Subject: Crop-spraying drone for our district teams

Good morning,

Our regional plant-protection service sprays for growers whose plots are too small, steep or wet for a tractor. We are preparing a tender for a battery-powered, six-rotor spraying drone, and we expect to call off 200 aircraft a year. Please send us a design.

It must carry 10 litres of spray and fly loaded for 0.14 hours, a little over eight minutes, emptying the tank within that flight. From 2 m above the crop it should treat a strip at least 3 m wide. It must not drip when the spray is off.

The teams already own the battery packs: 44.4 V, 16 Ah, 190 x 152 x 68 mm, 4.3 kg, with a lead and a 250 A anti-spark plug. Changing a pack, filling, draining and cleaning the strainer must need no tools.

In flight the aircraft may measure 2.2 m over the blade tips. For the van it must fold by hand, without tools, into a space 1.0 m square and 650 mm high. Two people lift it, so with its battery and an empty tank it may weigh 21 kg.

It will land on rough field edges. A full-tank landing at 0.5 m/s must leave no lasting damage. It works in a mist of crop-protection liquid and is rinsed down afterwards, but never submerged. The tender also asks that a damaged propeller blade or leg can be replaced at a depot with hand tools.

We know you as a light-alloy and plastics workshop, and we understand that you have no equipment for laminating carbon fibre.

Kind regards,
Equipment office, regional plant-protection service

---

**What the eight minutes demand**

1. *Mass.* I estimate 17.8 kg with the battery. The sum may grow by 1.1 kg, so I size the rotors for 28.9 kg at take-off: 283 N, or 47 N a rotor.
2. *Energy.* With 80% of the pack used at about 90 A, 0.8 × 16 / 90 = 0.142 h.
3. *Spray.* 10 litres in 8.4 minutes is 1.2 L/min.
4. *Landing.* I take twice the full weight on one skid, which is 283 N on each of its two legs. A skid's end may also meet a furrow first, and there I ask 800 N of the skid tube.

**Six rotors inside 2.2 m**

5. The rotors stand on a 700 mm radius with 584 mm propellers. That leaves 116 mm between neighbouring tips and measures 1,984 mm overall. Propellers of 660 mm with the same gap would need 2,212 mm.
6. Each motor drives its propeller directly. A hover needs 1.36 N·m and the motor gives 1.6 N·m continuously. At 2.5 N·m a rotor lifts 85 N, so six could lift 510 N, 1.8 times the weight; the current limit under Wiring leaves 455 N, 1.6 times. At 150 rpm/V (0.064 N·m/A) that peak takes 39 A from an 80 A drive.
7. Two 10 x 22 x 6 bearings carry each shaft. A lip in the motor base takes the upward thrust.

**Folding into a metre**

8. Arms that fold sideways lose. With the hinge at radius 314 and 386 mm from hinge to rotor, an arm turned through 90 degrees puts its motor 498 mm from the centre, and the six motors then need a square of about 1,030 mm, even when it is turned to suit them. Turned a little further they would fit, but an upright pin and its latch would have to carry all the thrust's bending. So the arms fold down about level pins, and opposite hubs end 849 mm apart.
9. The pin sits 30 mm below the tube's axis. Thrust then shuts the hinge's faces: 85 N × 386 mm = 33 N·m, or about 0.66 kN at their top edge, 50 mm from the pin. The latch carries only the arm's weight and landing shocks. Its hook meets the lip on a 7 degree wedge, which takes up play.
10. Disc springs brake the pin. They should hold 4.9 N·m against the 4 N·m of a level arm, so an unlatched arm does not drop. This is to be tested.
11. The hinge height also sets the legs' length. Folded, the nozzles' check valves clear flat ground by 30 mm.
12. One-piece propellers lose too. Set level on folded arms, neighbours clash beyond 237 mm from the hub, and these reach 292 mm. Set upright, they would run into the ground. Tilted to pass one another, their tips would still span about 1 m, which leaves no play in the van. So each blade turns on its own 6 mm shoulder screw and tucks back along the arm.

**Tubes and plates without laminate**

13. Arms are 30 mm tubes of 6061-T6. The inner tube, 1.5 mm thick, sees 85 N × 534 mm = 45 N·m at the clamp's edge, or 50 MPa. The outer one, 1 mm thick, sees 43 MPa where it leaves the hinge. Yield is about 240 MPa.
14. Saddles clamp the tubes between two plates 46 mm apart. The legs join the lower plate between the saddles and bend it, so it is 3 mm thick and the upper one is 2 mm.

**Tank, pack and balance**

15. The tank hangs from the four legs on clamps. They already run down close beside it, so it needs no frame of its own.
16. The pack sits on the tank's tail, partly under the body, between lips that rise 11 mm above its pad. The 36 mm from its top to the nearest screw head lets it lift over them. Two hook-and-loop straps hold it.
17. The filler is at the nose, clear of the body. A sump under the keel drains the tank, and its strainer comes out with the drain cap.

**Spray that folds with the arms**

18. A separate boom as wide as the rotors would need its own fold. Instead, lances hang under the two side and two rear motors, with the outer tips 1,420 mm apart.
19. The lances swing 90 degrees aside on braked knuckles, so that the side arms pass over the skids.
20. The bought diaphragm pump gives 5 L/min open. A check valve in each nozzle stops dripping.

**Landing gear**

21. The legs are 18 x 1.5 mm tube, splayed 20 degrees. With no help from the braces, 283 N × 149 mm = 42 N·m at the socket's mouth, which is 142 MPa.
22. The skids are 18 x 2 mm tube of 7075-T6. At 800 N on the end, 196 mm beyond the tee, they see 432 MPa, and 478 MPa at the tee's middle, before the peg's hole there is counted. 7075-T6 yields at about 500 MPa, so it isn't shown that they hold: the holed section must be worked out, and the wall thickened if need be. 6061 would stay bent.

**Wiring**

23. One sheathed cable runs inside each arm from a plug on the power board to a plug on the drive, with spare length in springy turns for the fold. Delivery hoses climb the rear legs and run under four arms.
24. The compass stands aft on 46 mm posts, away from the battery leads.
25. Full throttle would draw about 237 A: 234 A for the rotors and the rest for pump and avionics. The pack's 250 A fuse may not bear that when hot, and its loss drops the aircraft. So the flight controller caps the sum of its six throttle commands where the total reaches 200 A. Current goes with thrust to the power of 1.5, so the rotors still lift 510 × (197.5 / 234)^(2/3) = 455 N.
26. The pack's fuse is too large to guard an arm's lead. So each outlet of the power board has its own, soldered beside its socket: 50 A for an arm, which draws 39 A at most, and 5 A each for the pump and the avionics, which draw 2 A at most. A blown arm fuse stops a rotor. The flight controller then idles the opposite one for balance and lands at once on four, at 283 / 4 = 71 N each. That takes about 2.05 N·m, more than the motors can give for long. The two rotors beside the dead one turn one way and the two beside the idle one the other, so levelling the aircraft also turns it, and it can't hold its heading on the way down.

**How the pieces are made**

- Plates, deck, pod covers and battery tray: laser-cut aluminium; the tray is also bent.
- Saddles, latches, hangers and lance mounts: sawn from extrusions. One profile serves all 2,400 saddles a year.
- Hinges and pods: milled, since they carry features on many sides.
- Motor bases, bells, hubs, knuckles and leg sockets: turned first, then drilled or milled.
- Tubes: sawn, and drilled in jigs that set their angles.
- Blades and tee halves: moulded in PA6-GF30, with draft. Each hand of blade has its mould.
- Tank: rotomoulded HDPE, hollow in one piece, 3 mm thick.
- Canopy and lower shell: formed from 2 mm ABS, with 3 degrees of draft on the skirt.
- Bought: stators and magnets, drives, pump, nozzles, bearings, avionics, connectors, fuses, tank fittings.

**Order of building**

1. Fit posts, power board, lower saddles, lower shell and leg sockets to the lower plate.
2. Build each arm on the bench, from the pod inward, with its cable.
3. Lay the arms on their dowels, clamp them, and fit the upper plate.
4. Fit the legs with their hangers, then the dressed tank.
5. Fit braces, skids, lances and hoses.
6. Fit the avionics, canopy and propellers, and last the battery.

For service, a blade comes off with the hub cap and its two screws. For a leg, the skid comes off first, by its two tees, since the leg must slide 29 mm down out of its socket. The leg's brace tee, top bolt and two tank screws then free it, tank clamp and all; a rear leg's hoses are unplugged and their tie is cut. Spare legs come with the clamp riveted on.

**Check against the request**

- 10 litres carried: met, with 1.6 times the weight in thrust at the current limit; by its outlines the tank holds over 11 litres.
- 0.14 h loaded: met by calculation, if the tank empties evenly over the flight; to be tested. The 0.142 h rests on 90 A, but by the rule under Wiring a full-tank hover takes 234 × (283 / 510)^1.5 + 2.5 = 99 A, which if it lasted would give only 0.129 h. As the aircraft lightens from 28.9 to 18.9 kg this falls to 54 A, about 76 A on average, and 0.14 × 76 = 10.6 Ah is within the 12.8 Ah used above.
- Tank emptied in one flight: 1.2 L/min needed, 5 L/min open flow; to be tested with the tips fitted.
- 3 m strip: the fans reach well past it in still air, but rotor wash changes that; to be tested.
- No drip: check valves fitted; to be tested.
- Their pack, changed without tools: met, if our socket fits their plug, whose make must be asked.
- Filling, draining and strainer without tools: met, by hand-turned caps.
- 2.2 m over the tips: met, 1,984 mm.
- Folded into 1.0 m square and 650 mm high: met, 849 mm at the widest and 587 mm high.
- Folding without tools: met; the side lances must be swung aside first.
- 21 kg: 17.8 kg estimated; to be weighed.
- Landing at 0.5 m/s: on even ground I estimate 142 MPa in the legs and 131 MPa in the lower plate, against 240 MPa; the plate's sum must be written out, and the landing drop-tested; with a skid's end in a furrow, missed.
- Mist and rinsing: the bay is sealed against splashes, not watertight; to be tested. Whether ABS and EPDM bear the liquids must be checked against the service's product list, still to be asked for.
- Blade and leg replaced with hand tools: met. Blades are matched for balance, so they are changed in pairs.

Weak spots, all still open; the legs, their screws and the lower plate must change before release:

- At 1 m/s of sink the lower plate may yield.
- The 800 N was set for the skid tube alone: on its end, 217 mm beyond the nearer of two legs 134 mm apart, it loads that leg with 800 × 351 / 134 = 2,096 N, by the sums above about 1,050 MPa in the leg and 970 MPa in the lower plate. That is far past their yield of 240 MPa, so this landing is missed and both must be made stronger. So must the socket's M4 screws: 2,096 N × 150 mm about its foot's edge puts over 6 kN on each of the inner two, which yield at about 4 kN. Thicker metal alone, with legs of 28 x 3 mm and a plate of just over 6 mm, would add about 1.4 kg; that is more than the 1.1 kg of growth. It has still to be worked out how braces can take part of the load off the legs, their screws and the plate, and the result must be drop-tested with a full tank on one skid's end. The model doesn't have this yet.
- The whole aircraft hangs on the pack's one 250 A fuse. The request names only a 250 A plug, so the service must be asked whether its packs have the fuse and give 200 A; without it, the aircraft needs its own. That it carries 200 A when hot is to be tested; if it doesn't, the limit must come down, and the thrust with it.
- A short in an arm still costs a rotor. That the outlet's fuse breaks the pack's full short-circuit current before the lead overheats, and before the pack's protection board cuts off and drops the aircraft, and that the aircraft then lands safely on four without holding its heading, has to be tested; how long the motors bear 2.05 N·m must be worked out first.
- With the tank empty, the pack pulls the balance back by about 4.3 × 157 / 17.8 = 38 mm, so the rear rotors work harder.

design.py (build123d, millimetres) builds the pieces and their assembly, and ends with product, the parts list, where each made piece names the folder of its shop programs. Its other words: bodies: what moves as one, the first standing still; joins: how the copies of a body hold; joints: a tree, each at 0 in the pose drawn; stops: copies that meet at the end of a range; springs: their two ends; cables: drawn only; order: each copy with the way it comes from, and how far; show: about six seconds of the product at work; carries: the load of its use; yearly: how many are made in a year; spec: the ratings, loads, sizes and flows of such a product; drives: what moves each axis; tools: tool points with their payload; balances: it walks, flies, swims or balances; tolerances: datums, sizes and fits that matter, by piece. Part 1 of 3:

FILE: design.py
"""Six-rotor crop-spraying drone, 10 litre class. The nose, with the filler, points to -y."""
import functools
import math

from build123d import *


def sin(degrees):
    return math.sin(math.radians(degrees))


def cos(degrees):
    return math.cos(math.radians(degrees))


def tan(degrees):
    return math.tan(math.radians(degrees))


def ring_of(radius, count, first=0):
    return [(radius * cos(first + 360 * i / count), radius * sin(first + 360 * i / count)) for i in range(count)]


def corners(x, y, x0=0, y0=0):
    return [(x0 - x, y0 - y), (x0 + x, y0 - y), (x0 + x, y0 + y), (x0 - x, y0 + y)]


# ---------------------------------------------------------------- layout
ARM_ANGLES = [0, 60, 120, 180, 240, 300]  # the rotors at 0, 120 and 240 degrees turn anticlockwise
PROP_ANGLES = [98, 174, 13, 43, 79, 54]
SPRAY_ARMS = 4  # the two side and the two rear arms carry nozzles
ROTOR_R, FOLD_R, ARM_Z = 700, 314, 496
ARM_D, INNER_WALL, OUTER_WALL = 30, 1.5, 1
GEAR_D, GEAR_WALL, LEG_WALL = 18, 1, 1.5
BOND, LEAD_IN = 0.2, 0.5  # play of a drawn tube in its socket, and the chamfer at a socket's mouth
M3_CLEAR, M4_CLEAR, BOLT_FIT, STANDOFF_D = 3.4, 4.5, 3.2, 4.2
RIVET_D, RIVET_HOLE, RIVET_TAIL = 4, 4.1, 5.2  # blind rivets lock and clock the tubes, and leave their bores free
PIVOT_D, PIVOT_THREAD, PIVOT_PLAY = 6, 5, 0.03  # folds, blades and lances turn on shoulder screws
DISC, WASHER = (6.2, 12.5), (6.2, 14, 0.5)  # bore and outside of the disc springs and nylon washers that brake them
DISCS, DISC_LAND = 3, 0.2  # at blades and lances the discs stand in series, so that their travel takes up the scatter of sheet, sawn face and shoulder

# ---------------------------------------------------------------- centre frame
PLATE_T, PLATE_GAP = 2, 46
LOWER_T = 3  # the legs stand on the lower plate between the saddles, and bend it in a landing
LOWER_Z, UPPER_Z = ARM_Z - PLATE_GAP / 2 - LOWER_T, ARM_Z + PLATE_GAP / 2  # undersides
PLATE_TAB, PLATE_TAB_W, PLATE_FLAT, PLATE_OPENING = 172, 26, 165, 72
CLAMP_R, CLAMP_L, CLAMP_W, CLAMP_WALL, CLAMP_COLUMN, CLAMP_GAP = 141, 50, 44, 2, 6.4, 1
CLAMP_BOLTS, SADDLE_HOLES, SADDLE_THREAD, HEAD_ROOM = corners(20, 19), corners(7, 19), 10, 6.4
DOWEL_D, DOWEL_L, DOWEL_RIB = 4, 10, 7  # a dowel in each lower saddle sets its arm upright and to length
POST_D, POST_THREAD, POSTS = 6, 8, ring_of(108, 6, 30)
LUG_W, LUG_DEPTH, LUG_Z = 10, 15, 503  # posts that take the canopy's screws
LUGS = [(30, -161.5), (-30, 161.5)]
BOARD_FLAT, BOARD_T, BOARD_STANDOFF, BOARD_HOLES = 56, 2, 8, ring_of(53, 6, 30)
BOARD_Z = LOWER_Z + BOARD_STANDOFF
XT30S, FEED_PADS, FEED_HOLE, FEED_WIRE = [(-16, 20), (16, 20)], [(7, -16), (-7, -16)], 5.6, 8
ARM_FUSE, ARM_FUSE_R, SMALL_FUSE, SMALL_FUSE_OFF = (5, 12, 5), 34, (6, 3, 3), 8  # each outlet's fuse lies beside its socket
XT60_ROW, XT60_PITCH, XT30_PITCH = BOARD_FLAT - 15.35, 7.2, 5  # pins of the XT60PW and XT30UPB sockets
MAIN_AT, MAIN_W, MAIN_T, MAIN_PITCH = (0, -86), 34, 16, 44  # battery socket
LEAD_AT, LEAD_D = (0, 84), 14  # way out for the pump's and the flow meter's leads
DECK_W, DECK_L, DECK_STANDOFF, DECK_HOLES = 132, 176, 10, corners(46, 80)
DECK_Z = UPPER_Z + DECK_STANDOFF
DECK_SLOTS, DECK_SLOT = [(-51, 0), (51, 0)], (76, 16)
CONTROLLER, POWER_MODULE, RECEIVER, DAMPER_T = (54, 72, 16), (40, 30, 13), (32, 30, 12), 3
POWER_AT, RECEIVER_AT, GNSS_D, GNSS_H, GNSS_EAR = (-21, -70), (21, -70), 46, 12, 3
GNSS_AT, GNSS_POSTS = (0, 76), 27  # the compass stands on two posts under the hood's crown, aft, away from the battery's leads
COMPASS_POSTS = [(GNSS_AT[0] + side * GNSS_POSTS, GNSS_AT[1]) for side in (-1, 1)]
XT60, XT30, PHASE, SIGNAL, PLUG_NOSE = (16, 8.4), (10.2, 5.2), (19, 8), (8, 5), 7  # keyed plugs: width and height
XT60_L, XT30_L, PHASE_L, SIGNAL_L, MAIN_L, MAIN_PLUG_L = 12, 7, 10, 6, 22, 18

# ---------------------------------------------------------------- shell
SHELL_T, SHELL_DRAFT, SKIRT_Z, CREASE_Z = 2, 3, 461, 528
SHELL_FACE, SHELL_FACE_W, SHELL_FLAT, SHELL_FLAT_W = 182, 36, 168, 42  # radius and half width of arm faces and flats
SHOULDER_Z, SHOULDER_SCALE = 555, 0.58
HOOD_CROWN = [(-176, 517, 10), (-140, 545, 19), (-100, 564, 23), (-50, 578, 25), (10, 586, 25), (70, 586, 24), (120, 577, 23), (176, 553, 21)]  # y, height, camber
HOOD_PLAN = [(-162, 56), (-105, 101), (-10, 113), (80, 106), (162, 76)]  # y, half width at the crease
HOOD_SPAN, HOOD_LEAN, HOOD_TOP, HOOD_CORNER, SHELL_EDGE = 125, 10, 600, 7, 3
ARM_SLOT, GROMMET_D, SEAL_T = 40, 58, 0.8
BELLY_RIM, BELLY_PLAY, BELLY_STANDOFF, BELLY_HOLES, BELLY_LEG_D = 9, 1, 10, corners(52, 38) + corners(0, 136)[::2], 34
RIM_SEAL, RIM_SEAL_T, COLLAR_T, COLLAR_W, COLLAR_GRIP = (3.5, 7.5), 2, 3, 8, 0.5  # closed-cell foam shuts the rim and the floor's openings against spray

# ---------------------------------------------------------------- folding joint; x = 0 on the inner half's face
SLEEVE_D, HINGE_H = 36, 20
WIRE_BORE, WIRE_MOUTH, LINER_BORE = 26, 1, 22  # a nylon liner lies flush in each mouth
INNER_L, INNER_HEAD, INNER_SEAT, INNER_RIVET = 48, 14, 8, 34
OUTER_L, OUTER_HEAD, OUTER_SEAT, OUTER_RIVET = 64, 38, 20, 50
PIVOT_Z, EAR_R, LUG_T, BUSH_D, BUSH_FLANGE, FORK_PLAY = -30, 9, 16, 8, 1, 0.2
FORK = (-LUG_T / 2 - BUSH_FLANGE, LUG_T / 2 + BUSH_FLANGE + FORK_PLAY)
# Four nested disc springs press the lug between one cheek and a sleeve that slides in the other: 2,600 N and 4.9 N m, against 4 N m of a level arm's weight. The nut sets it
FOLD_PIN_L, FOLD_DISCS, FOLD_SEAT, FOLD_SEAT_D = 35, (2.8, 2.88), 3, 13  # the discs: metal and fitted height, 3.1 free
FOLD_SLEEVE_AF, FOLD_SLEEVE_L = 10, 9.5  # hexagon bar, h11: it slides but cannot turn, so the cheek takes its friction and not the nut
FOLD_EYE_AF, FOLD_EYE_PILOT, FOLD_EYE_MOUTH = FOLD_SLEEVE_AF + 0.1, FOLD_SLEEVE_AF + 0.2, 0.9  # the broached eye, its pilot hole and its lead-in
LUG_NECK, HEEL = (5.8, -23.3), -PIVOT_Z - HINGE_H  # the heel lies against the inner half when the arm hangs straight down
LIP_L, LIP_TOP, LATCH_W, LATCH_PLAY, TOE_GAP, ROOT_R = 8, 28, 27, 0.3, 0.9, 5.2
WEDGE, WEDGE_Z, TAKE_UP = 7, 24.5, 2.5  # hook and lip meet on a self-locking wedge: as the hinge's faces shut, the spring drives it home and leaves no play
HOOK_Z, HOOK_TOP = LIP_TOP - 4, LIP_TOP + TAKE_UP
HOOK_X, LIP_X, THROAT_X = (-LIP_L + (z - WEDGE_Z) * tan(WEDGE) for z in (HOOK_Z, LIP_TOP, HOOK_TOP))
LATCH_AT, LATCH_PIN, LATCH_EAR_R, LATCH_HEEL, LATCH_TAIL = (20, 26), 4, 6, (27.5, 21.5), 30
LATCH_OUTLINE = [(-16, 30), (HOOK_X - 2.5, HOOK_Z), (HOOK_X, HOOK_Z), (THROAT_X, HOOK_TOP), (3, HOOK_TOP), (10, HINGE_H + TOE_GAP), (13, HINGE_H + TOE_GAP), (15.5, LATCH_HEEL[1]), LATCH_HEEL,
                 (LATCH_HEEL[0], LATCH_TAIL), (38, LATCH_TAIL), (38, 37), (24, 37), (14, 35), (-13, 36), (-16, 33)]  # ramp, hook, toe, heel and thumb piece
SPRING_X, SPRING_D, SPRING_WIRE, SPRING_FLOOR, SPRING_ROOF, SPRING_FREE, SPRING_POCKET = 32, 6, 0.8, 17.5, 33.5, 20, 6.6
HEEL_ARM = (LATCH_HEEL[0] - LATCH_AT[0], LATCH_AT[1] - LATCH_HEEL[1])
LATCH_SWING = math.degrees(math.asin((LATCH_AT[1] - HINGE_H) / math.hypot(*HEEL_ARM)) - math.atan2(HEEL_ARM[1], HEEL_ARM[0]))

# ---------------------------------------------------------------- pod; x = 0 on the rotor's axis
POD_IN, POD_OUT, POD_W, POD_TOP, POD_BOTTOM, POD_WALL, POD_ROOF = -76, 42, 40, 14, -30, 2, 3
POD_SEAT, POD_BLOCK, POD_BAY, POD_BORE, POD_BORE_Z = -40, -37, -34, 22, -3
POD_NOSE, POD_NOSE_D, POD_RIVET, POD_PLAY = -96, 35, -88, 0.1
STRAP_AT, STRAP_D, STRAP_L, STRAP_TAB = -103, 34, 12, 8  # a hook-and-loop strap stays wound on the tube; for carrying it goes round both tucked blades
POD_SHOULDER, POD_EAR_W, POD_EAR_TOP, POD_SLIT, POD_PINCH, POD_PINCH_Z = (14, 16.5), 17, 25, 3, (-68, -52), 20.5
POD_CORNER, POD_BOSS, POD_THREAD = 5.5, 8.5, 8
COVER_T, COVER_VENTS, COVER_VENT = 3, (-29, -21), (22, 4)
COVER_HOLES = [(x, y) for x in (POD_IN + 4.5, POD_OUT - 4.5) for y in (-15.5, 15.5)]
DRIVE, DRIVE_X, DRIVE_FOOT, DRIVE_HOLES = (48, 30, 27), 8, 4, [(-10, -9), (-10, 9)]
DRIVE_INLET_Z, PHASE_X = 21, 20  # its two sockets
INNER_TUBE_R = CLAMP_R - CLAMP_L / 2 - 2
INNER_TUBE_L = FOLD_R - INNER_SEAT - INNER_TUBE_R
OUTER_TUBE_L = ROTOR_R + POD_SEAT - FOLD_R - OUTER_SEAT
INNER_TUBE_RIVET, TUBE_DOWEL = INNER_TUBE_L + INNER_SEAT - INNER_RIVET, CLAMP_R - INNER_TUBE_R
OUTER_TUBE_RIVETS = (OUTER_RIVET - OUTER_SEAT, OUTER_TUBE_L + POD_RIVET - POD_SEAT)
ARM_LEAD = 9  # one sheathed cable in each arm

# ---------------------------------------------------------------- 6215 motor and hub; z = 0 on the pod
MOTOR_D, BASE_T, BASE_FOOT_D, BASE_RIM, BOSS_D, BOSS_TOP = 70, 6, 44, 2.5, 26, 28
BEARING_BORE, BEARING_D, BEARING_W, BEARING_RING, BEARING_TOP, LIP_D = 10, 22, 6, 13.8, 26, 19  # 6900
JOURNAL_D, SEAT_D = BEARING_BORE + 0.005, BEARING_D - 0.01  # k5 and M7 for the sealed 6900 bearings; retaining compound holds them when hot, and the pod's roof backs the lower one
SPACER_L, OUTER_SPACER, INNER_SPACER = BEARING_TOP - 2 * BEARING_W, (LIP_D, BEARING_D - 0.1), (BEARING_BORE + 0.2, 13.5)  # bore and outside
MOTOR_HOLES, VENT_D, BASE_VENTS = ring_of(17, 4, 45), 8, ring_of(27, 6)
STATOR_D, STATOR_H, STATOR_Z, SLOTS, POLES, AIR_GAP, STATOR_PLAY = 62, 15, 10.5, 24, 28, 0.5, 0.05
RING_Z, RING_H, RING_WALL, RING_PRESS = 7, 25, 1.5, 0.08
BELL_Z, BELL_RIM_TOP, BELL_TOP, BELL_FLAT_D, BELL_HUB_D, BELL_VENTS = 29.5, 34, 36, 44, 13, ring_of(26, 6, 30)
SHAFT_HEAD_D, SHAFT_HEAD_T, SHAFT_END, SHAFT_THREAD, SHAFT_PRESS = 14, 2, 0.3, 12, 0.035
HUB_D, HUB_H, HUB_SEAT, HUB_COUNTERBORE, HUB_PILOT, HUB_HOLES = 34, 10, 5, 6, SHAFT_HEAD_D + 0.06, corners(6, 10.4)
BLADE_PIVOT, ROOT_D, ROOT_T, ROOT_DRAFT, HUB_CAP_T = 12, 23.5, 11, 0.1, 4
ROOT_SHOULDER, ROOT_SLOPE = 6.3, 50  # the eye slopes down into the neck. At full throttle a blade pulls 2 kN: 54 MPa at most, half of what the damp nylon bears
BLADE_BUSH = (PIVOT_D, 12)  # knurled and moulded in; it turns on the screw's ground shoulder and so holds the blade's pitch
HUB_ZONE, HUB_CAP_ZONE = 0.04, 0.02  # position of the blade pivots, tapped in the hub and reamed in the cap: together no more than a screw's play in both
BLADE_PIN_L, BLADE_DISC = 20, (0.35, 0.5)  # the discs, each 0.8 free, press the root between its washers with 145 N: 0.35 N m
BLADE_Z = BELL_TOP + HUB_H + WASHER[2] + ROOT_T / 2
HUB_CAP_Z = BLADE_Z + ROOT_T / 2 + WASHER[2] + DISCS * BLADE_DISC[1]
BLADE_PIN_SEAT = HUB_CAP_Z + HUB_CAP_T - BLADE_PIN_L - BELL_TOP  # the shoulder stands in the hub, so that no thread is sheared
# 23 x 8.8 inch blade: radius, leading edge, trailing edge, thickness, angle, rise
BLADE_ROWS = [(15, 10.5, -10.5, 6, 0, 0), (27, 11, -11, 6, 3, 0), (42, 15, -14, 5.5, 14, 0.5), (62, 19, -23, 4.5, 22, 2), (92, 20, -32, 3.9, 20, 3.5), (120, 20, -33, 3.5, 16.5, 4),
              (175, 19, -27, 3, 11.5, 4), (235, 17, -18, 2.5, 8.5, 4), (295, 14, -9, 2.1, 7, 4)]
PROP_R, TIP_R, BLADE_STATIONS = 292, 9, 25
EDGE_SWELL = 0.9  # blunt edges, so that the mould fills
BLADE_FOLD = (-113, 113.8)  # until the neck meets the other root
FOLD, TUCK = 90, 80

# ---------------------------------------------------------------- drop nozzles; z = 0 under the pod's cover
# Each lance swings 90 degrees aside on a half-lap knuckle, so that the side arms pass over the skids
MOUNT_W, MOUNT_T, MOUNT_SCREW, KNUCKLE_Z, CHEEK, CHEEK_R, LANCE_SWING = 36, 4, 14, -18, 10, 12, 90
KNUCKLE_D, KNUCKLE_TOP, KNUCKLE_CHAMFER, KNUCKLE_SEAT, KNUCKLE_END, ROD_RIVET = 22, -10, 1.5, -32, -52, -42
LANCE_PIN_L, LANCE_DISC = 14, (0.7, 0.8)  # the discs, each 1 free, press with 600 N: 1.1 N m
MOUNT_L = 2 * (LANCE_PIN_L - DISCS * LANCE_DISC[1])
ROD_X, ROD_L, ROD_SLOT_Z, ROD_SLOT, ROD_SCREW, ROD_SCREW_CLEAR = 10, 101, 42, (36, 10), 6, 2.9
NOZZLE_Z = KNUCKLE_SEAT - ROD_L
MOUNT_HOLES = [(ROD_X, -MOUNT_SCREW), (ROD_X, MOUNT_SCREW)]
NOZZLE_SPIGOT, NOZZLE_L, VALVE_Z, PUSH_IN = 12, 36, -18, 13  # a hose goes so far into its fitting
HOSE_D, HOSE_OFF, HOSE_CLIPS, LEG_CLIP_AT = 8, 5.5, (392, 530), 140  # a clip holds the hose's middle so far off its tube
COUPLING_AT, COUPLING_L, COUPLING_SLOPE, FORK_AT, FORK_L, FORK_SPREAD = (-36, 0, -63), 36, 35, (29, 0, 312), 40, 7

# ---------------------------------------------------------------- landing gear
SKID_X, SKID_L, SKID_WALL, LEG_Y, SPLAY = 289, 568, 2, 67, 20
FOAM_D, FOAM_L = 27, 130
FOAM_WALL = (FOAM_D - GEAR_D + 0.5) / 2
SKID_Z = FOAM_D / 2
LEG_TOP = (LOWER_Z - SKID_Z) / cos(SPLAY)  # along the leg, from the skid's axis to the lower plate
LEG_TOP_X = SKID_X - LEG_TOP * sin(SPLAY)
SOCKET_D, SOCKET_HEAD, SOCKET_BARREL_D, SOCKET_L, SOCKET_SEAT, SOCKET_BOLT = 30, 18, 24, 50, 21, 37
SOCKET_HOLES, SOCKET_THREAD = corners(6.5, 6.5, 1.5), 9.5
TEE_WALL, TEE_RUN, TEE_STEM, TEE_GAP, TEE_EAR, TEE_SCREW, TEE_BOSS, TEE_SEAT = 2.5, 21, 30, 0.6, 3, 15.8, 10.5, 10
PEG_D, PEG_AT, PEG_L, PEG_HOLE = 4, 10, 1.8, 4.3  # pegs in a tee's stem and run locate and lock both tubes
LEG_L = LEG_TOP - SOCKET_SEAT - TEE_SEAT
BRACE_AT = 108
BRACE_X, BRACE_Z = SKID_X - BRACE_AT * sin(SPLAY), SKID_Z + BRACE_AT * cos(SPLAY)
SIDE_BRACE_L, CROSS_BRACE_L = 2 * (LEG_Y - TEE_SEAT), round(2 * (BRACE_X - TEE_SEAT))
HANGER_AT, HANGER_L, HANGER_REACH, HANGER_WALL, HANGER_FOOT, HANGER_SCREW, HANGER_PINCH, HANGER_EAR = 300, 30, 38, 3, 22, 17, 16, 11.5
HANGER_NOSE, HANGER_SLIT = 20.5, 2.5
LEG_BOLT, LEG_RIVET, LEG_PEGS = LEG_L + SOCKET_SEAT - SOCKET_BOLT, HANGER_AT - TEE_SEAT, (PEG_AT, BRACE_AT - TEE_SEAT)  # from the tube's foot
SKID_PEGS, BRACE_PEG_WAY = (SKID_L / 2 - LEG_Y, SKID_L / 2 + LEG_Y), Vector(sin(SPLAY), -cos(SPLAY), 0)

# ---------------------------------------------------------------- tank and what it carries
TANK_WALL, TANK_R, TANK_TOP, TANK_WAIST, TANK_FLOOR, KEEL_Z = 3, 12, 345, 266, 226, 200
TANK_FRONT, TANK_CHEEK, TANK_FRONT_W, TANK_REAR, KEEL_W, KEEL_FRONT, KEEL_REAR = -208, -135, 104, 112, 64, -172, 160
TAIL_W, TAIL_END, TANK_BLEND = 76, 200, 3
NOSE_TOP, CAP_Y, NECK_D, COLLAR_TOP, NECK_TOP, NECK_PITCH = 341, -242, 100, 353, 368, 3
CAP_D, CAP_H, CAP_ROOF, CAP_RIBS, NECK_TURNS = 114, 29, 7, 18, 4
GROOVES, GROOVE_R, GROOVE_DEPTH, GROOVE_Y = (-53, 0, 53), 6, 3.5, (-136, 40)
INSERT_D, INSERT_FLANGE_D, INSERT_FLANGE, INSERT_L = 8, 14, 2, 13  # blind spin-weld inserts
BELT_Y, BELT_W, WEBBING = -28, 30, 1.5
BATTERY, BATTERY_Y, BATTERY_STRAPS, STRAP_W = (152, 190, 68), 157, (-40, 62), 25
TRAY_T, PAD_T, TRAY_HOLES = 2, 5, corners(48, 48, 0, -28)
TRAY_LIP, TRAY_BEND, TRAY_CORNER, LIP_PAD_T = 18, 2, 6, 3  # a padded lip at each end stops the pack
TRAY_FLAT = BATTERY[1] / 2 + LIP_PAD_T - TRAY_BEND
TRAY_Z = TANK_TOP + INSERT_FLANGE
LINE_X, LINE_Z, OUTLET_Y, OUTLET_D, METER_Y, PUMP_Y = -22, 172, -62, 20, 11, 98
SUMP_D, SUMP_L, SUMP_PITCH, SUMP_TURNS, BASKET_D, BASKET_TOP = 28, 52, 2, 5, 16, -12  # the strainer comes out with the drain cap
BARB_D, SUCTION_D, SUCTION_L, SUCTIONS, EAR_CLAMP_W = 14, 18, 43, (-48, 27), 6  # where each suction hose begins
PUMP_HOLES, METER_HOLES, FOOT_T = corners(19, 32, 26, PUMP_Y), [(LINE_X - 22, METER_Y), (LINE_X + 22, METER_Y)], 3
FOOT_Z = KEEL_Z - INSERT_FLANGE

BASE = (Align.CENTER, Align.CENTER, Align.MIN)
X, Y, Z = Vector(1, 0, 0), Vector(0, 1, 0), Vector(0, 0, 1)


# ================================================================ features that many pieces share
def peg(at, along, d, length, mode=Mode.ADD):
    """A cylinder from a point along a direction, on the piece that is being built."""
    add(Solid.make_cylinder(d / 2, length, Plane(origin=at, z_dir=along)), mode=mode)


def drill(at, along, d, depth):
    peg(at, along, d, depth, Mode.SUBTRACT)


def socket_bore(at, along, d, depth, lead=LEAD_IN):
    """A bore with a lead-in at its mouth."""
    drill(at, along, d, depth)
    add(Solid.make_cone(d / 2 + lead, d / 2 - lead, 2 * lead, Plane(origin=at, z_dir=along)), mode=Mode.SUBTRACT)


def block(xs, ys, zs, mode=Mode.ADD):
    add(Solid.make_box(xs[1] - xs[0], ys[1] - ys[0], zs[1] - zs[0], Plane((xs[0], ys[0], zs[0]))), mode=mode)


def turned(profile):
    """A body of revolution about z from (radius, z) points."""
    with BuildPart() as part:
        with BuildSketch(Plane.XZ):
            Polygon(*profile, align=None)
        revolve(axis=Axis.Z)
    return part.part


def tube(d, wall, length, cross_holes=()):
    """A sawn tube along z from 0, with rivet holes along y."""
    with BuildPart() as part:
        with BuildSketch():
            Circle(d / 2)
            Circle(d / 2 - wall, mode=Mode.SUBTRACT)
        extrude(amount=length)
        for z in cross_holes:
            drill((0, -d, z), Y, RIVET_HOLE, 2 * d)
    return part.part


def round_each(points, angles=None):
    """The points of one arm's sector, repeated for all six."""
    return [(x * cos(a) - y * sin(a), x * sin(a) + y * cos(a)) for a in angles or range(0, 360, 60) for x, y in points]


# ================================================================ centre frame
def plate_outline():
    neck = (PLATE_FLAT - PLATE_TAB_W * 1.7 * sin(30)) / cos(30)
    return round_each([(neck, -PLATE_TAB_W * 1.7), (PLATE_TAB, -PLATE_TAB_W), (PLATE_TAB, PLATE_TAB_W), (neck, PLATE_TAB_W * 1.7)])


CLAMP_SCREWS, SADDLE_SCREWS = (round_each([(CLAMP_R + x, y) for x, y in holes]) for holes in (CLAMP_BOLTS, SADDLE_HOLES))
LEG_SCREWS = [(side * (LEG_TOP_X + x), side * (leg + y)) for side in (1, -1) for leg in (-LEG_Y, LEG_Y) for x, y in SOCKET_HOLES]
MAIN_SCREWS = [(MAIN_AT[0] + s * MAIN_PITCH / 2, MAIN_AT[1]) for s in (-1, 1)]


def make_lower_plate():
    with BuildPart() as part:
        with BuildSketch() as plan:
            Polygon(*plate_outline(), align=None)
            fillet(plan.vertices(), 6)
            for d, places in ((M3_CLEAR, CLAMP_SCREWS + POSTS + LUGS + MAIN_SCREWS), (M4_CLEAR, LEG_SCREWS), (STANDOFF_D, BOARD_HOLES + BELLY_HOLES), (LEAD_D, [LEAD_AT]), (76, [(0, 0)])):
                with Locations(places):
                    Circle(d / 2, mode=Mode.SUBTRACT)
            with Locations(MAIN_AT):
                RectangleRounded(MAIN_W + 1, MAIN_T + 1, 2, mode=Mode.SUBTRACT)
            with PolarLocations(90, 6):
                Circle(17, mode=Mode.SUBTRACT)
        extrude(amount=LOWER_T)
    return part.part


def make_upper_plate():
    with BuildPart() as part:
        with BuildSketch() as plan:
            Polygon(*plate_outline(), align=None)
            RegularPolygon(PLATE_OPENING, 6, major_radius=False, rotation=30, mode=Mode.SUBTRACT)
            fillet(plan.vertices(), 6)
            for d, places in ((M3_CLEAR, SADDLE_SCREWS + POSTS + COMPASS_POSTS + LUGS), (HEAD_ROOM, CLAMP_SCREWS), (STANDOFF_D, DECK_HOLES)):
                with Locations(places):
                    Circle(d / 2, mode=Mode.SUBTRACT)
            with PolarLocations(138, 6, 30):
                SlotOverall(60, 30, rotation=90, mode=Mode.SUBTRACT)
        extrude(amount=PLATE_T)
    return part.part


def saddle(hole):
    """Half of a root clamp: an extruded saddle with a column on either side and a rib between them."""
    with BuildPart() as part:
        with BuildSketch(Plane.YZ):
            Circle(ARM_D / 2 + CLAMP_WALL)
            with Locations((-(CLAMP_W - CLAMP_COLUMN) / 2, 0), ((CLAMP_W - CLAMP_COLUMN) / 2, 0)):
                Rectangle(CLAMP_COLUMN, PLATE_GAP)
            Rectangle(CLAMP_W, ARM_D * 0.7)
            Rectangle(DOWEL_RIB, PLATE_GAP)
            Circle(ARM_D / 2, mode=Mode.SUBTRACT)
            split(bisect_by=Plane.XZ.offset(-CLAMP_GAP / 2), keep=Keep.BOTTOM)
        extrude(amount=CLAMP_L / 2, both=True)
        for x, y in CLAMP_BOLTS:
            drill((x, y, 0), Z, hole, PLATE_GAP)
    return part.part


def make_upper_saddle():
    with BuildPart() as part:
        add(saddle(M3_CLEAR))
        for x, y in SADDLE_HOLES:
            drill((x, y, PLATE_GAP / 2), -Z, 3, SADDLE_THREAD)
    return part.part


def make_lower_saddle():
    with BuildPart() as part:
        add(saddle(3))
        drill((0, 0, 0), Z, DOWEL_D - 0.02, PLATE_GAP)
    return part.part


def make_post():
    with BuildPart() as part:
        Cylinder(POST_D / 2, PLATE_GAP, align=BASE)
        drill((0, 0, 0), Z, 3, POST_THREAD)
        drill((0, 0, PLATE_GAP), -Z, 3, POST_THREAD)
    return part.part


LUG_HOLE = Vector(0, SHELL_T - SHELL_FLAT - (CREASE_Z - LUG_Z) * tan(SHELL_DRAFT) - LUGS[0][1], LUG_Z - LOWER_Z - LOWER_T)  # on the inside of the skirt
LUG_WAY = Vector(0, cos(SHELL_DRAFT), -sin(SHELL_DRAFT))  # square to the skirt


def make_canopy_post():
    with BuildPart() as part:
        Box(LUG_W, LUG_DEPTH, PLATE_GAP, align=BASE)
        split(bisect_by=Plane(LUG_HOLE, z_dir=LUG_WAY))
        drill((0, 0, 0), Z, 3, POST_THREAD - 1)
        drill((0, 0, PLATE_GAP), -Z, 3, POST_THREAD - 1)
        drill(LUG_HOLE, LUG_WAY, 3, LUG_DEPTH)
    return part.part


def make_deck():
    with BuildPart() as part:
        with BuildSketch() as plan:
            Rectangle(DECK_W, DECK_L)
            chamfer(plan.vertices(), 12)
            for d, places in ((M3_CLEAR, DECK_HOLES), (POST_D + 1, COMPASS_POSTS)):
                with Locations(places):
                    Circle(d / 2, mode=Mode.SUBTRACT)
            with Locations(DECK_SLOTS):
                SlotOverall(*DECK_SLOT, rotation=90, mode=Mode.SUBTRACT)
        extrude(amount=PLATE_T / 2)
    return part.part


def make_damper():
    with BuildPart() as part:
        with BuildSketch():
            RectangleRounded(*CONTROLLER[:2], 4)
            RectangleRounded(CONTROLLER[0] - 24, CONTROLLER[1] - 24, 4, mode=Mode.SUBTRACT)
        extrude(amount=DAMPER_T)
    return part.part


def make_power_board():
    with BuildPart() as part:
        with BuildSketch():
            RegularPolygon(BOARD_FLAT, 6, major_radius=False, rotation=30)
            for d, places in ((BOLT_FIT, BOARD_HOLES), (FEED_HOLE, FEED_PADS), (2.7, round_each([(XT60_ROW, s * XT60_PITCH / 2) for s in (-1, 1)])), (1.8, [(x + s * XT30_PITCH / 2, y) for x, y in XT30S for s in (-1, 1)])):
                with Locations(places):
                    Circle(d / 2, mode=Mode.SUBTRACT)
        extrude(amount=BOARD_T)
    return part.part


# ================================================================ shell; z = 0 at the skirt's edge
def shell_outline(grow):
    face, flat = SHELL_FACE + grow, SHELL_FLAT + grow
    x, y = flat * cos(30) + SHELL_FLAT_W * sin(30), flat * sin(30) - SHELL_FLAT_W * cos(30)
    return round_each([(x, -y), (face, -SHELL_FACE_W - grow / 2), (face, SHELL_FACE_W + grow / 2), (x, y)])


def skirt_at(z):
    """How far the skirt stands out from the crease at that height."""
    return (CREASE_Z - z) * tan(SHELL_DRAFT)


def hood(inset):
    """The raised top: a crowned roof, cut to a shield-shaped plan with leaning sides."""
    with BuildPart() as roof:
        for before, (y, z, camber), after in zip(HOOD_CROWN[:1] + HOOD_CROWN, HOOD_CROWN, HOOD_CROWN[1:] + HOOD_CROWN[-1:]):
            top = z - SKIRT_Z - inset * math.hypot(1, (after[1] - before[1]) / (after[0] - before[0]))
            with BuildSketch(Plane.XZ.offset(-y)):
                with BuildLine():
                    ThreePointArc((-HOOD_SPAN, top - camber), (0, top), (HOOD_SPAN, top - camber))
                    Polyline((HOOD_SPAN, top - camber), (HOOD_SPAN, 0), (-HOOD_SPAN, 0), (-HOOD_SPAN, top - camber))
                make_face()
        loft()
    flank = Edge.make_spline([Vector(w, y) for y, w in HOOD_PLAN])
    with BuildPart() as part:
        for z in (CREASE_Z - 10, HOOD_TOP):
            less = inset / cos(HOOD_LEAN) + (z - CREASE_Z) * tan(HOOD_LEAN)
            end = HOOD_PLAN[-1][0] - less
            side = [flank.position_at(t / 6) + Z.cross(flank.tangent_at(t / 6)) * less for t in range(7)]
            side[0], side[-1] = (side[i] + (flank % t) * ((y - side[i].Y) / (flank % t).Y) for i, t, y in ((0, 0, -end), (-1, 1, end)))
            with BuildSketch(Plane.XY.offset(z - SKIRT_Z)) as plan:
                with BuildLine():
                    Spline(side)
                    Spline([(-p.X, p.Y) for p in side])
                    for p in (side[0], side[-1]):
                        Line(p, (-p.X, p.Y))
                make_face()
                fillet(plan.vertices(), HOOD_CORNER - inset)
        loft(ruled=True)
        add(roof.part, mode=Mode.INTERSECT)
        fillet(part.faces().sort_by(Axis.Z)[-1].edges(), SHELL_EDGE - inset)
    return part.part


@functools.cache
def canopy_body(inset=0, below=0):
    """Skirt, faceted shoulders and hood as one solid; with inset, the room inside them."""
    crease = CREASE_Z - inset * 0.7
    with BuildPart() as part:
        for z, grow, size in ((SKIRT_Z - below, skirt_at(SKIRT_Z - below), 1), (crease, skirt_at(crease), 1), (SHOULDER_Z - inset, 0, SHOULDER_SCALE)):
            with BuildSketch(Plane.XY.offset(z - SKIRT_Z)):
                Polygon(*[(x * size, y * size) for x, y in shell_outline(grow - inset)], align=None)
        loft(ruled=True)
        add(hood(inset))
    return part.part


def canopy_screws():
    """Where each screw meets the skirt's outside, and the way it goes in."""
    out = []
    for (x, y), turn in zip(LUGS, (0, 180)):
        way = LUG_WAY.rotate(Axis.Z, turn)
        out.append((Vector(x, y, LOWER_Z + LOWER_T) + LUG_HOLE.rotate(Axis.Z, turn) - way * SHELL_T * cos(SHELL_DRAFT), way))
    return out


def make_canopy():
    with BuildPart() as part:
        add(canopy_body())
        add(canopy_body(SHELL_T, 1), mode=Mode.SUBTRACT)
        for a in range(0, 360, 60):  # slots that drop over the arms' grommets
            with BuildSketch(Plane((cos(a) * (SHELL_FACE - 6), sin(a) * (SHELL_FACE - 6), 0), x_dir=(-sin(a), cos(a), 0), z_dir=(cos(a), sin(a), 0))):
                SlotCenterToCenter(2 * (ARM_Z - SKIRT_Z), ARM_SLOT, rotation=90)
            extrude(amount=12, mode=Mode.SUBTRACT)
        for at, way in canopy_screws():
            drill(at - Z * SKIRT_Z - way, way, M4_CLEAR, SHELL_T + 2)
    return part.part


def belly_wall(z0, z1, inset):
    """All that lies within the lower shell's wall, between two heights."""
    grow = skirt_at(SKIRT_Z + BELLY_RIM) - SHELL_T - BELLY_PLAY - inset
    with BuildPart() as part:
        for z in (z0, z1):
            with BuildSketch(Plane.XY.offset(z)):
                Polygon(*shell_outline(grow - (BELLY_RIM - z) * tan(2 * SHELL_DRAFT)), align=None)
        loft(ruled=True)
    return part.part


def belly_body(inset=0, above=0):
    with BuildPart() as part:
        add(belly_wall(inset, BELLY_RIM + above, inset))
        fillet(part.edges().group_by(Axis.Z)[0], SHELL_EDGE - inset)
    return part.part


BELLY_LEGS = corners(LEG_TOP_X + (LOWER_Z - SKIRT_Z - SHELL_T / 2) * tan(SPLAY), LEG_Y)


def make_lower_shell():
    with BuildPart() as part:
        add(belly_body())
        add(belly_body(SHELL_T, 1), mode=Mode.SUBTRACT)
        with BuildSketch():
            for d, places in ((M3_CLEAR, BELLY_HOLES), (BELLY_LEG_D, BELLY_LEGS), (LEAD_D, [LEAD_AT])):
                with Locations(places):
                    Circle(d / 2)
            with Locations(MAIN_AT):
                RectangleRounded(MAIN_W + 6, MAIN_T + 6, 4)
        extrude(amount=SHELL_T, mode=Mode.SUBTRACT)
    return part.part


def make_rim_seal():
    with BuildPart() as part:
        add(belly_wall(*RIM_SEAL, -RIM_SEAL_T))
        add(belly_wall(0, BELLY_RIM, 0), mode=Mode.SUBTRACT)
    return part.part


def make_leg_collar():
    """As it sits, drawn round the slanted socket; z = 0 on the shell's floor."""
    slant = Vector(-sin(SPLAY), 0, cos(SPLAY))
    with BuildPart() as part:
        Cylinder(SOCKET_D / 2 + COLLAR_W, COLLAR_T, align=BASE)
        drill(slant * -SOCKET_D, slant, SOCKET_D - 2 * COLLAR_GRIP, 2 * SOCKET_D)
    return part.part


def make_socket_collar():
    with BuildPart() as part:
        with BuildSketch():
            RectangleRounded(MAIN_W + 2 * COLLAR_W, MAIN_T + 2 * COLLAR_W, 4)
            Rectangle(MAIN_W - 2 * COLLAR_GRIP, MAIN_T - 2 * COLLAR_GRIP, mode=Mode.SUBTRACT)
        extrude(amount=COLLAR_T)
    return part.part


# ================================================================ arm
def make_inner_tube():
    with BuildPart() as part:
        add(tube(ARM_D, INNER_WALL, INNER_TUBE_L, [INNER_TUBE_RIVET]))
        drill((0, 0, TUBE_DOWEL), X, DOWEL_D + 0.1, ARM_D)
    return part.part


def make_outer_tube():
    return tube(ARM_D, OUTER_WALL, OUTER_TUBE_L, OUTER_TUBE_RIVETS)


def make_inner_hinge():
    half = SLEEVE_D / 2
    with BuildPart() as part:
        with BuildSketch(Plane.XZ) as side:  # head with the fork below and the latch's lip above
            with BuildLine():
                Polyline((0, PIVOT_Z - EAR_R), (-INNER_HEAD + 7, PIVOT_Z - EAR_R), (-INNER_HEAD, PIVOT_Z - 2), (-INNER_HEAD, HINGE_H), (-LIP_L, HINGE_H), (-LIP_L, WEDGE_Z), (LIP_X, LIP_TOP), (-2, LIP_TOP),
                         (0, LIP_TOP - 2), (0, PIVOT_Z + EAR_R))
                ThreePointArc((0, PIVOT_Z + EAR_R), (EAR_R, PIVOT_Z), (0, PIVOT_Z - EAR_R))
            make_face()
            fillet(side.vertices().sort_by_distance((0, PIVOT_Z + EAR_R))[0], ROOT_R)
        extrude(amount=half, both=True)
        block((-INNER_HEAD, EAR_R), FORK, (PIVOT_Z - EAR_R, -HINGE_H), Mode.SUBTRACT)
        peg((-INNER_HEAD, 0, 0), -X, SLEEVE_D - 1, INNER_L - INNER_HEAD)
        socket_bore((-INNER_L, 0, 0), X, ARM_D + BOND, INNER_L - INNER_SEAT)
        socket_bore((0, 0, 0), -X, WIRE_BORE, INNER_L, WIRE_MOUTH)
        drill((0, -half, PIVOT_Z), Y, PIVOT_D, half)
        drill((0, -half, PIVOT_Z), Y, FOLD_SEAT_D, FOLD_SEAT)
        socket_bore((0, half, PIVOT_Z), -Y, FOLD_EYE_PILOT, half, FOLD_EYE_MOUTH)
        with BuildSketch(Plane.XZ):  # a flat of the eye takes the pin's pull
            with Locations((0, PIVOT_Z)):
                RegularPolygon(FOLD_EYE_AF / 2, 6, major_radius=False, rotation=30)
        extrude(amount=-half, mode=Mode.SUBTRACT)
        drill((-INNER_RIVET, -half, 0), Y, RIVET_HOLE, SLEEVE_D)
    return part.part


def make_outer_hinge():
    half, (pin_x, pin_z) = SLEEVE_D / 2, LATCH_AT
    with BuildPart() as part:
        with BuildSketch(Plane.YZ):  # head: round below, flat above
            Circle(half)
            Rectangle(SLEEVE_D, HINGE_H, align=(Align.CENTER, Align.MIN))
        extrude(amount=OUTER_HEAD)
        block((0, INNER_HEAD), (-half, half), (-HINGE_H, 0))
        with BuildSketch(Plane.XZ):  # room for the roots of the fork
            Polygon((0, -HINGE_H + ROOT_R), (0, -HINGE_H), (ROOT_R, -HINGE_H), align=None)
        extrude(amount=half, both=True, mode=Mode.SUBTRACT)
        peg((OUTER_HEAD, 0, 0), X, SLEEVE_D - 1, OUTER_L - OUTER_HEAD)
        with BuildSketch(Plane.XZ) as lug:  # lug, with the heel that ends the fold
            Polygon((0, ROOT_R - HINGE_H), LUG_NECK, (3 - HEEL, LUG_NECK[1]), (-HEEL, PIVOT_Z - 1), (-HEEL, PIVOT_Z - HEEL), (INNER_HEAD - 8, PIVOT_Z - HEEL), (INNER_HEAD, PIVOT_Z - 2), (INNER_HEAD, 0), (0, 0), align=None)
            fillet(lug.vertices().sort_by_distance(LUG_NECK)[0], ROOT_R)
        extrude(amount=LUG_T / 2, both=True)
        with BuildSketch(Plane.XZ):  # cheeks of the latch
            with Locations((pin_x, pin_z)):
                Circle(LATCH_EAR_R)
                Rectangle(2 * LATCH_EAR_R, pin_z - HINGE_H, align=(Align.CENTER, Align.MAX))
        extrude(amount=half, both=True)
        block((0, OUTER_HEAD), (-LATCH_W / 2 - LATCH_PLAY, LATCH_W / 2 + LATCH_PLAY), (HINGE_H, pin_z + LATCH_EAR_R), Mode.SUBTRACT)
        socket_bore((OUTER_L, 0, 0), -X, ARM_D + BOND, OUTER_L - OUTER_SEAT)
        socket_bore((0, 0, 0), X, WIRE_BORE, OUTER_L, WIRE_MOUTH)
        drill((0, -half, PIVOT_Z), Y, BUSH_D, SLEEVE_D)
        drill((pin_x, -half, pin_z), Y, LATCH_PIN - 0.02, SLEEVE_D)
        drill((OUTER_RIVET, -half, 0), Y, RIVET_HOLE, SLEEVE_D)
        drill((SPRING_X, 0, SPRING_FLOOR), Z, SPRING_POCKET, HINGE_H - SPRING_FLOOR)
    return part.part


def make_fold_sleeve():
    with BuildPart() as part:
        with BuildSketch():
            RegularPolygon(FOLD_SLEEVE_AF / 2, 6, major_radius=False)
            Circle(PIVOT_D / 2, mode=Mode.SUBTRACT)
        extrude(amount=FOLD_SLEEVE_L)
    return part.part


def make_latch():
    with BuildPart() as part:
        with BuildSketch(Plane.XZ):
            Polygon(*LATCH_OUTLINE, align=None)
        extrude(amount=LATCH_W / 2, both=True)
        drill((LATCH_AT[0], -LATCH_W / 2, LATCH_AT[1]), Y, LATCH_PIN + 0.1, LATCH_W)
        drill((SPRING_X, 0, SPRING_ROOF), -Z, SPRING_POCKET, SPRING_ROOF - LATCH_TAIL)
    return part.part


def make_latch_spring():
    return tube(SPRING_D, SPRING_WIRE, SPRING_ROOF - SPRING_FLOOR)


def make_pod():
    half, bay = POD_W / 2, POD_W - 2 * POD_WALL
    with BuildPart() as part:
        with BuildSketch(Plane.XY.offset(POD_BOTTOM)) as plan:
            with Locations(((POD_IN + POD_OUT) / 2, 0)):
                Rectangle(POD_OUT - POD_IN, POD_W)
            fillet(plan.vertices().group_by(Axis.X)[-1], 3)
        extrude(amount=POD_TOP - POD_BOTTOM)
        block((POD_IN, POD_BLOCK), (-POD_SHOULDER[0], POD_SHOULDER[0]), (POD_TOP, POD_SHOULDER[1]))
        block((POD_IN, POD_BLOCK), (-POD_EAR_W / 2, POD_EAR_W / 2), (POD_TOP, POD_EAR_TOP))
        peg((POD_IN, 0, 0), -X, POD_NOSE_D, POD_IN - POD_NOSE)
        # pockets from below, which leave a boss in each corner: the drive's bay, and one under the clamp
        for x0, x1, boss, top in ((POD_BAY, POD_OUT - POD_WALL, (0, POD_BOSS - POD_WALL), POD_TOP - POD_ROOF), (POD_IN + POD_WALL, POD_BAY - POD_WALL, (POD_BOSS - POD_WALL, 0), -ARM_D / 2 - POD_ROOF)):
            with BuildSketch(Plane.XY.offset(POD_BOTTOM)):
                with Locations(((x0 + x1) / 2, 0)):
                    RectangleRounded(x1 - x0, POD_W - 2 * POD_BOSS, POD_CORNER)
                with Locations(((x0 + boss[0] + x1 - boss[1]) / 2, 0)):
                    RectangleRounded(x1 - x0 - sum(boss), bay, POD_CORNER)
            extrude(amount=top - POD_BOTTOM, mode=Mode.SUBTRACT)
        socket_bore((POD_NOSE, 0, 0), X, ARM_D + POD_PLAY, POD_SEAT - POD_NOSE)
        drill((POD_SEAT, 0, POD_BORE_Z), X, POD_BORE, POD_BAY - POD_SEAT + 1)
        drill((POD_RIVET, -half, 0), Y, RIVET_HOLE, POD_W)
        with BuildSketch(Plane.XY.offset(ARM_D / 2 - 1)):
            with Locations((POD_NOSE, 0)):
                SlotCenterToCenter(2 * (POD_SEAT - POD_NOSE - POD_SLIT), POD_SLIT)
        extrude(amount=POD_EAR_TOP, mode=Mode.SUBTRACT)
        for x in POD_PINCH:
            drill((x, 0, POD_PINCH_Z), -Y, M4_CLEAR, POD_EAR_W / 2)
            drill((x, 0, POD_PINCH_Z), Y, 4, POD_EAR_W / 2)
        for d, places in ((M4_CLEAR, MOTOR_HOLES), (LIP_D, [(0, 0)]), (VENT_D + 2, [BASE_VENTS[3]])):
            for x, y in places:
                drill((x, y, POD_TOP), -Z, d, POD_ROOF)
        for x, y in COVER_HOLES:
            drill((x, y, POD_BOTTOM), Z, 3, POD_THREAD)
    return part.part


def make_pod_cover():
    with BuildPart() as part:
        with BuildSketch():
            with Locations(((POD_IN + POD_OUT) / 2, 0)):
                RectangleRounded(POD_OUT - POD_IN, POD_W, 3)
            for d, places in ((M3_CLEAR, COVER_HOLES + DRIVE_HOLES), (STANDOFF_D, MOUNT_HOLES)):
                with Locations(places):
                    Circle(d / 2, mode=Mode.SUBTRACT)
            with Locations([(x, 0) for x in COVER_VENTS]):  # the motor draws air through these, past the drive
                SlotOverall(*COVER_VENT, rotation=90, mode=Mode.SUBTRACT)
        extrude(amount=COVER_T)
    return part.part


# ================================================================ motor and propeller
def make_motor_base():
    with BuildPart() as part:
        add(turned([(SEAT_D / 2, LEAD_IN), (SEAT_D / 2 + LEAD_IN, 0), (BASE_FOOT_D / 2, 0), (MOTOR_D / 2, BASE_T - BASE_RIM), (MOTOR_D / 2, BASE_T), (BOSS_D / 2 + 1.5, BASE_T), (BOSS_D / 2 + 1.5, STATOR_Z),
                    (BOSS_D / 2, STATOR_Z), (BOSS_D / 2, BOSS_TOP - 0.5), (BOSS_D / 2 - 0.5, BOSS_TOP), (LIP_D / 2, BOSS_TOP), (LIP_D / 2, BEARING_TOP), (SEAT_D / 2, BEARING_TOP)]))
        for d, places in ((4, MOTOR_HOLES), (VENT_D, BASE_VENTS)):
            for x, y in places:
                drill((x, y, 0), Z, d, BASE_T)
    return part.part


def make_bearing_spacer():
    return ring(*OUTER_SPACER, SPACER_L)


def make_shaft_spacer():
    """Between the inner rings, so that the thrust screw clamps solid metal and not the balls."""
    return ring(*INNER_SPACER, SPACER_L)


def make_bell():
    bore, spigot = (JOURNAL_D - SHAFT_PRESS) / 2, MOTOR_D / 2 - RING_WALL + RING_PRESS / 2
    with BuildPart() as part:
        add(turned([(bore, BEARING_TOP), (BELL_HUB_D / 2, BEARING_TOP), (BELL_HUB_D / 2, BELL_Z), (spigot - 0.3, BELL_Z), (spigot, BELL_Z + 0.3), (spigot, RING_Z + RING_H), (MOTOR_D / 2, RING_Z + RING_H),
                    (MOTOR_D / 2, BELL_RIM_TOP), (BELL_FLAT_D / 2, BELL_TOP), (bore, BELL_TOP)]))
        for d, places in ((3, HUB_HOLES), (VENT_D, BELL_VENTS)):
            for x, y in places:
                drill((x, y, BELL_Z), Z, d, BELL_TOP - BELL_Z)
    return part.part


def make_motor_shaft():
    r, head, top = JOURNAL_D / 2, SHAFT_HEAD_D / 2, BELL_TOP + SHAFT_HEAD_T
    with BuildPart() as part:
        add(turned([(0, SHAFT_END), (r - 0.5, SHAFT_END), (r, SHAFT_END + 0.5), (r, BELL_TOP), (head, BELL_TOP), (head, top - 0.4), (head - 0.4, top), (0, top)]))
        drill((0, 0, SHAFT_END), Z, 6, SHAFT_THREAD)
    return part.part

def make_hub():
    r, pilot = HUB_D / 2, HUB_PILOT / 2
    with BuildPart() as part:
        add(turned([(0, SHAFT_HEAD_T + 0.5), (pilot, SHAFT_HEAD_T + 0.5), (pilot, LEAD_IN), (pilot + LEAD_IN, 0), (r, 0), (r, HUB_H - 0.5), (r - 0.5, HUB_H), (0, HUB_H)]))
        for x, y in HUB_HOLES:
            drill((x, y, 0), Z, M3_CLEAR, HUB_H)
            drill((x, y, HUB_SEAT), Z, HUB_COUNTERBORE, HUB_H)
        for x in (-BLADE_PIVOT, BLADE_PIVOT):
            drill((x, 0, 0), Z, PIVOT_THREAD, HUB_H)
            drill((x, 0, BLADE_PIN_SEAT), Z, PIVOT_D, HUB_H)
    return part.part


def make_hub_cap():
    with BuildPart() as part:
        with BuildSketch():
            Circle(HUB_D / 2)
            with Locations((-BLADE_PIVOT, 0), (BLADE_PIVOT, 0)):
                Circle(PIVOT_D / 2, mode=Mode.SUBTRACT)
        extrude(amount=HUB_CAP_T)
    return part.part


def make_blade_bush():
    return ring(*BLADE_BUSH, ROOT_T)


def aerofoil(lead, trail, thick, angle, rise):
    """Points round a section, from the middle of its underside. The cambered teardrop becomes a rounded bar at the root."""
    full = min(1, (BLADE_ROWS[0][3] - thick) / 1.5)
    points = []
    for t in range(-90, 270, 15):
        y = (lead + trail) / 2 + (lead - trail) / 2 * cos(t)
        half = math.copysign(thick / 2 * abs(sin(t)) ** (0.5 + 0.5 * full), sin(t)) * (1 + 0.3 * full * cos(t)) * (1 + EDGE_SWELL * full * cos(t) ** 4) / (1 + 0.05 * full)
        points.append((y, rise + y * tan(angle) + half + 0.25 * full * thick * sin(t) ** 2))
    return points


def blade_stations():
    """The blade's rows at even steps, on curves that pass through the given ones without overshoot."""
    rates = [[(v - u) / (b[0] - a[0]) for u, v in zip(a, b)] for a, b in zip(BLADE_ROWS, BLADE_ROWS[1:])]
    slopes = [rates[0], *([2 * p * q / (p + q) if p * q > 0 else 0 for p, q in zip(a, b)] for a, b in zip(rates, rates[1:])), rates[-1]]
    rows = []
    for i in range(BLADE_STATIONS):
        r = BLADE_ROWS[0][0] + (BLADE_ROWS[-1][0] - BLADE_ROWS[0][0]) * i / (BLADE_STATIONS - 1)
        k = sum(row[0] < r for row in BLADE_ROWS[1:-1])
        h = BLADE_ROWS[k + 1][0] - BLADE_ROWS[k][0]
        t = (r - BLADE_ROWS[k][0]) / h
        rows.append([(1 + 2 * t) * (1 - t) ** 2 * a + t * (1 - t) ** 2 * h * p + t * t * (3 - 2 * t) * b + t * t * (t - 1) * h * q for a, b, p, q in zip(BLADE_ROWS[k], BLADE_ROWS[k + 1], slopes[k], slopes[k + 1])])
    return rows


def blade_eye():
    r, half = ROOT_D / 2, ROOT_T / 2
    with BuildPart() as part:
        add(turned([(0, -half), (r - ROOT_DRAFT, -half), (r, 0), (r - ROOT_DRAFT, half), (0, half)]))
        for side in (-1, 1):
            split(bisect_by=Plane((ROOT_SHOULDER, 0, side * half), z_dir=(sin(ROOT_SLOPE), 0, side * cos(ROOT_SLOPE))), keep=Keep.BOTTOM)
    return part.part


@functools.cache
def make_ccw_blade():
    with BuildPart() as part:
        for r, *row in blade_stations():
            with BuildSketch(Plane.YZ.offset(r - BLADE_PIVOT)):
                with BuildLine():
                    add(Edge.make_spline([Vector(p) for p in aerofoil(*row)], periodic=True, parameters=list(range(25))))
                make_face()
        loft()
        tip, (_, lead, trail, *_) = PROP_R - BLADE_PIVOT, BLADE_ROWS[-1]
        with BuildSketch() as plan:  # rounds the tip
            Polygon((0, 40), (0, -60), (tip - 60, -60), (tip - 60, trail - 20), (tip, trail), (tip, lead), (tip - 60, lead + 16), align=None)
            fillet(plan.vertices().group_by(Axis.X)[-1], TIP_R)
        extrude(amount=20, both=True, mode=Mode.INTERSECT)
        add(blade_eye())
        drill((0, 0, -ROOT_T), Z, BLADE_BUSH[1], 2 * ROOT_T)
    return part.part


def make_cw_blade():
    with BuildPart() as part:
        add(make_ccw_blade())
        mirror(about=Plane.XZ, mode=Mode.REPLACE)
    return part.part


# ================================================================ drop nozzle
def mount_profile():
    """An extruded flange and cheek. The knuckle's shoulder stops on the cheek's foot and on its side, and passes the round corner between them."""
    foot = KNUCKLE_Z - CHEEK
    with BuildPart() as part:
        with BuildSketch(Plane.YZ) as section:
            Rectangle(MOUNT_W, MOUNT_T, align=(Align.CENTER, Align.MAX))
            Rectangle(2 * CHEEK, -foot, align=(Align.CENTER, Align.MAX))
            fillet(section.vertices().sort_by_distance((CHEEK, foot))[0], CHEEK_R)
            fillet(section.vertices().sort_by_distance((0, -MOUNT_T))[:2], 1)
        extrude(amount=MOUNT_L / 2, both=True)
    return part.part


def make_rod_mount():
    with BuildPart() as part:
        add(mount_profile())
        block((-WASHER[2], MOUNT_L), (-MOUNT_W, MOUNT_W), (KNUCKLE_END, -MOUNT_T), Mode.SUBTRACT)
        drill((0, 0, KNUCKLE_Z), -X, PIVOT_D + 0.1, MOUNT_L)
        for _, y in MOUNT_HOLES:
            drill((0, y, 0), -Z, M3_CLEAR, MOUNT_T)
    return part.part


def make_rod_knuckle():
    r = KNUCKLE_D / 2
    with BuildPart() as part:
        add(turned([(0, KNUCKLE_TOP), (r - KNUCKLE_CHAMFER, KNUCKLE_TOP), (r, KNUCKLE_TOP - KNUCKLE_CHAMFER), (r, KNUCKLE_END), (0, KNUCKLE_END)]))
        block((-r, 0), (-r, r), (KNUCKLE_Z - CHEEK, 0), Mode.SUBTRACT)
        socket_bore((0, 0, KNUCKLE_END), Z, GEAR_D + BOND, KNUCKLE_SEAT - KNUCKLE_END)
        drill((0, 0, KNUCKLE_Z), X, PIVOT_THREAD, r)
        drill((0, 0, ROD_RIVET), -X, RIVET_HOLE, r)
    return part.part


def make_drop_rod():
    with BuildPart() as part:
        add(tube(GEAR_D, GEAR_WALL, ROD_L))
        with BuildSketch(Plane.YZ):  # the hose goes in here
            with Locations((0, ROD_L - ROD_SLOT_Z)):
                SlotOverall(*ROD_SLOT, rotation=90)
        extrude(amount=-GEAR_D, mode=Mode.SUBTRACT)
        drill((0, 0, ROD_SCREW), -X, ROD_SCREW_CLEAR, GEAR_D)
        drill((0, 0, ROD_RIVET - NOZZLE_Z), -X, RIVET_HOLE, GEAR_D)
    return part.part


# ================================================================ landing gear
SOCKET_UP = Vector(sin(SPLAY), 0, cos(SPLAY))
SOCKET_FACE = Plane((0, 0, 0), x_dir=(cos(SPLAY), 0, -sin(SPLAY)), z_dir=SOCKET_UP)


def make_leg_socket():
    head, barrel = SOCKET_D / 2, SOCKET_BARREL_D / 2
    with BuildPart() as part:
        add(turned([(0, 6), (head, 6), (head, -SOCKET_HEAD), (barrel, -SOCKET_HEAD - head + barrel), (barrel, -SOCKET_L + 0.5), (barrel - 0.5, -SOCKET_L), (0, -SOCKET_L)]))
        split(bisect_by=SOCKET_FACE, keep=Keep.BOTTOM)
        socket_bore((0, 0, -SOCKET_L), Z, GEAR_D + BOND, SOCKET_L - SOCKET_SEAT)
        drill((0, -head, -SOCKET_BOLT), Y, BOLT_FIT, SOCKET_D)
        for hole in SOCKET_HOLES:
            drill(SOCKET_FACE.from_local_coords(hole), -SOCKET_UP, 4, SOCKET_THREAD)
    return part.part


def pegged(stem, places, along=X):
    """A tube with cross holes for the tees' pegs."""
    with BuildPart() as part:
        add(stem)
        for z in places:
            drill(Z * z - along * GEAR_D, along, PEG_HOLE, 2 * GEAR_D)
    return part.part


def make_leg():
    with BuildPart() as part:
        add(pegged(tube(GEAR_D, LEG_WALL, LEG_L), LEG_PEGS))
        drill((0, -GEAR_D, LEG_BOLT), Y, BOLT_FIT, 2 * GEAR_D)
        drill((0, 0, LEG_RIVET), Y, RIVET_HOLE, GEAR_D)
    return part.part


def make_skid():
    return pegged(tube(GEAR_D, SKID_WALL, SKID_L), SKID_PEGS)


def make_side_brace():
    return pegged(pegged(tube(GEAR_D, GEAR_WALL, SIDE_BRACE_L), [PEG_AT, SIDE_BRACE_L - PEG_AT]), [SIDE_BRACE_L / 2], BRACE_PEG_WAY)


def make_cross_brace():
    return pegged(tube(GEAR_D, GEAR_WALL, CROSS_BRACE_L), [PEG_AT, CROSS_BRACE_L - PEG_AT])


def make_skid_sleeve():
    return tube(FOAM_D, FOAM_WALL, FOAM_L)
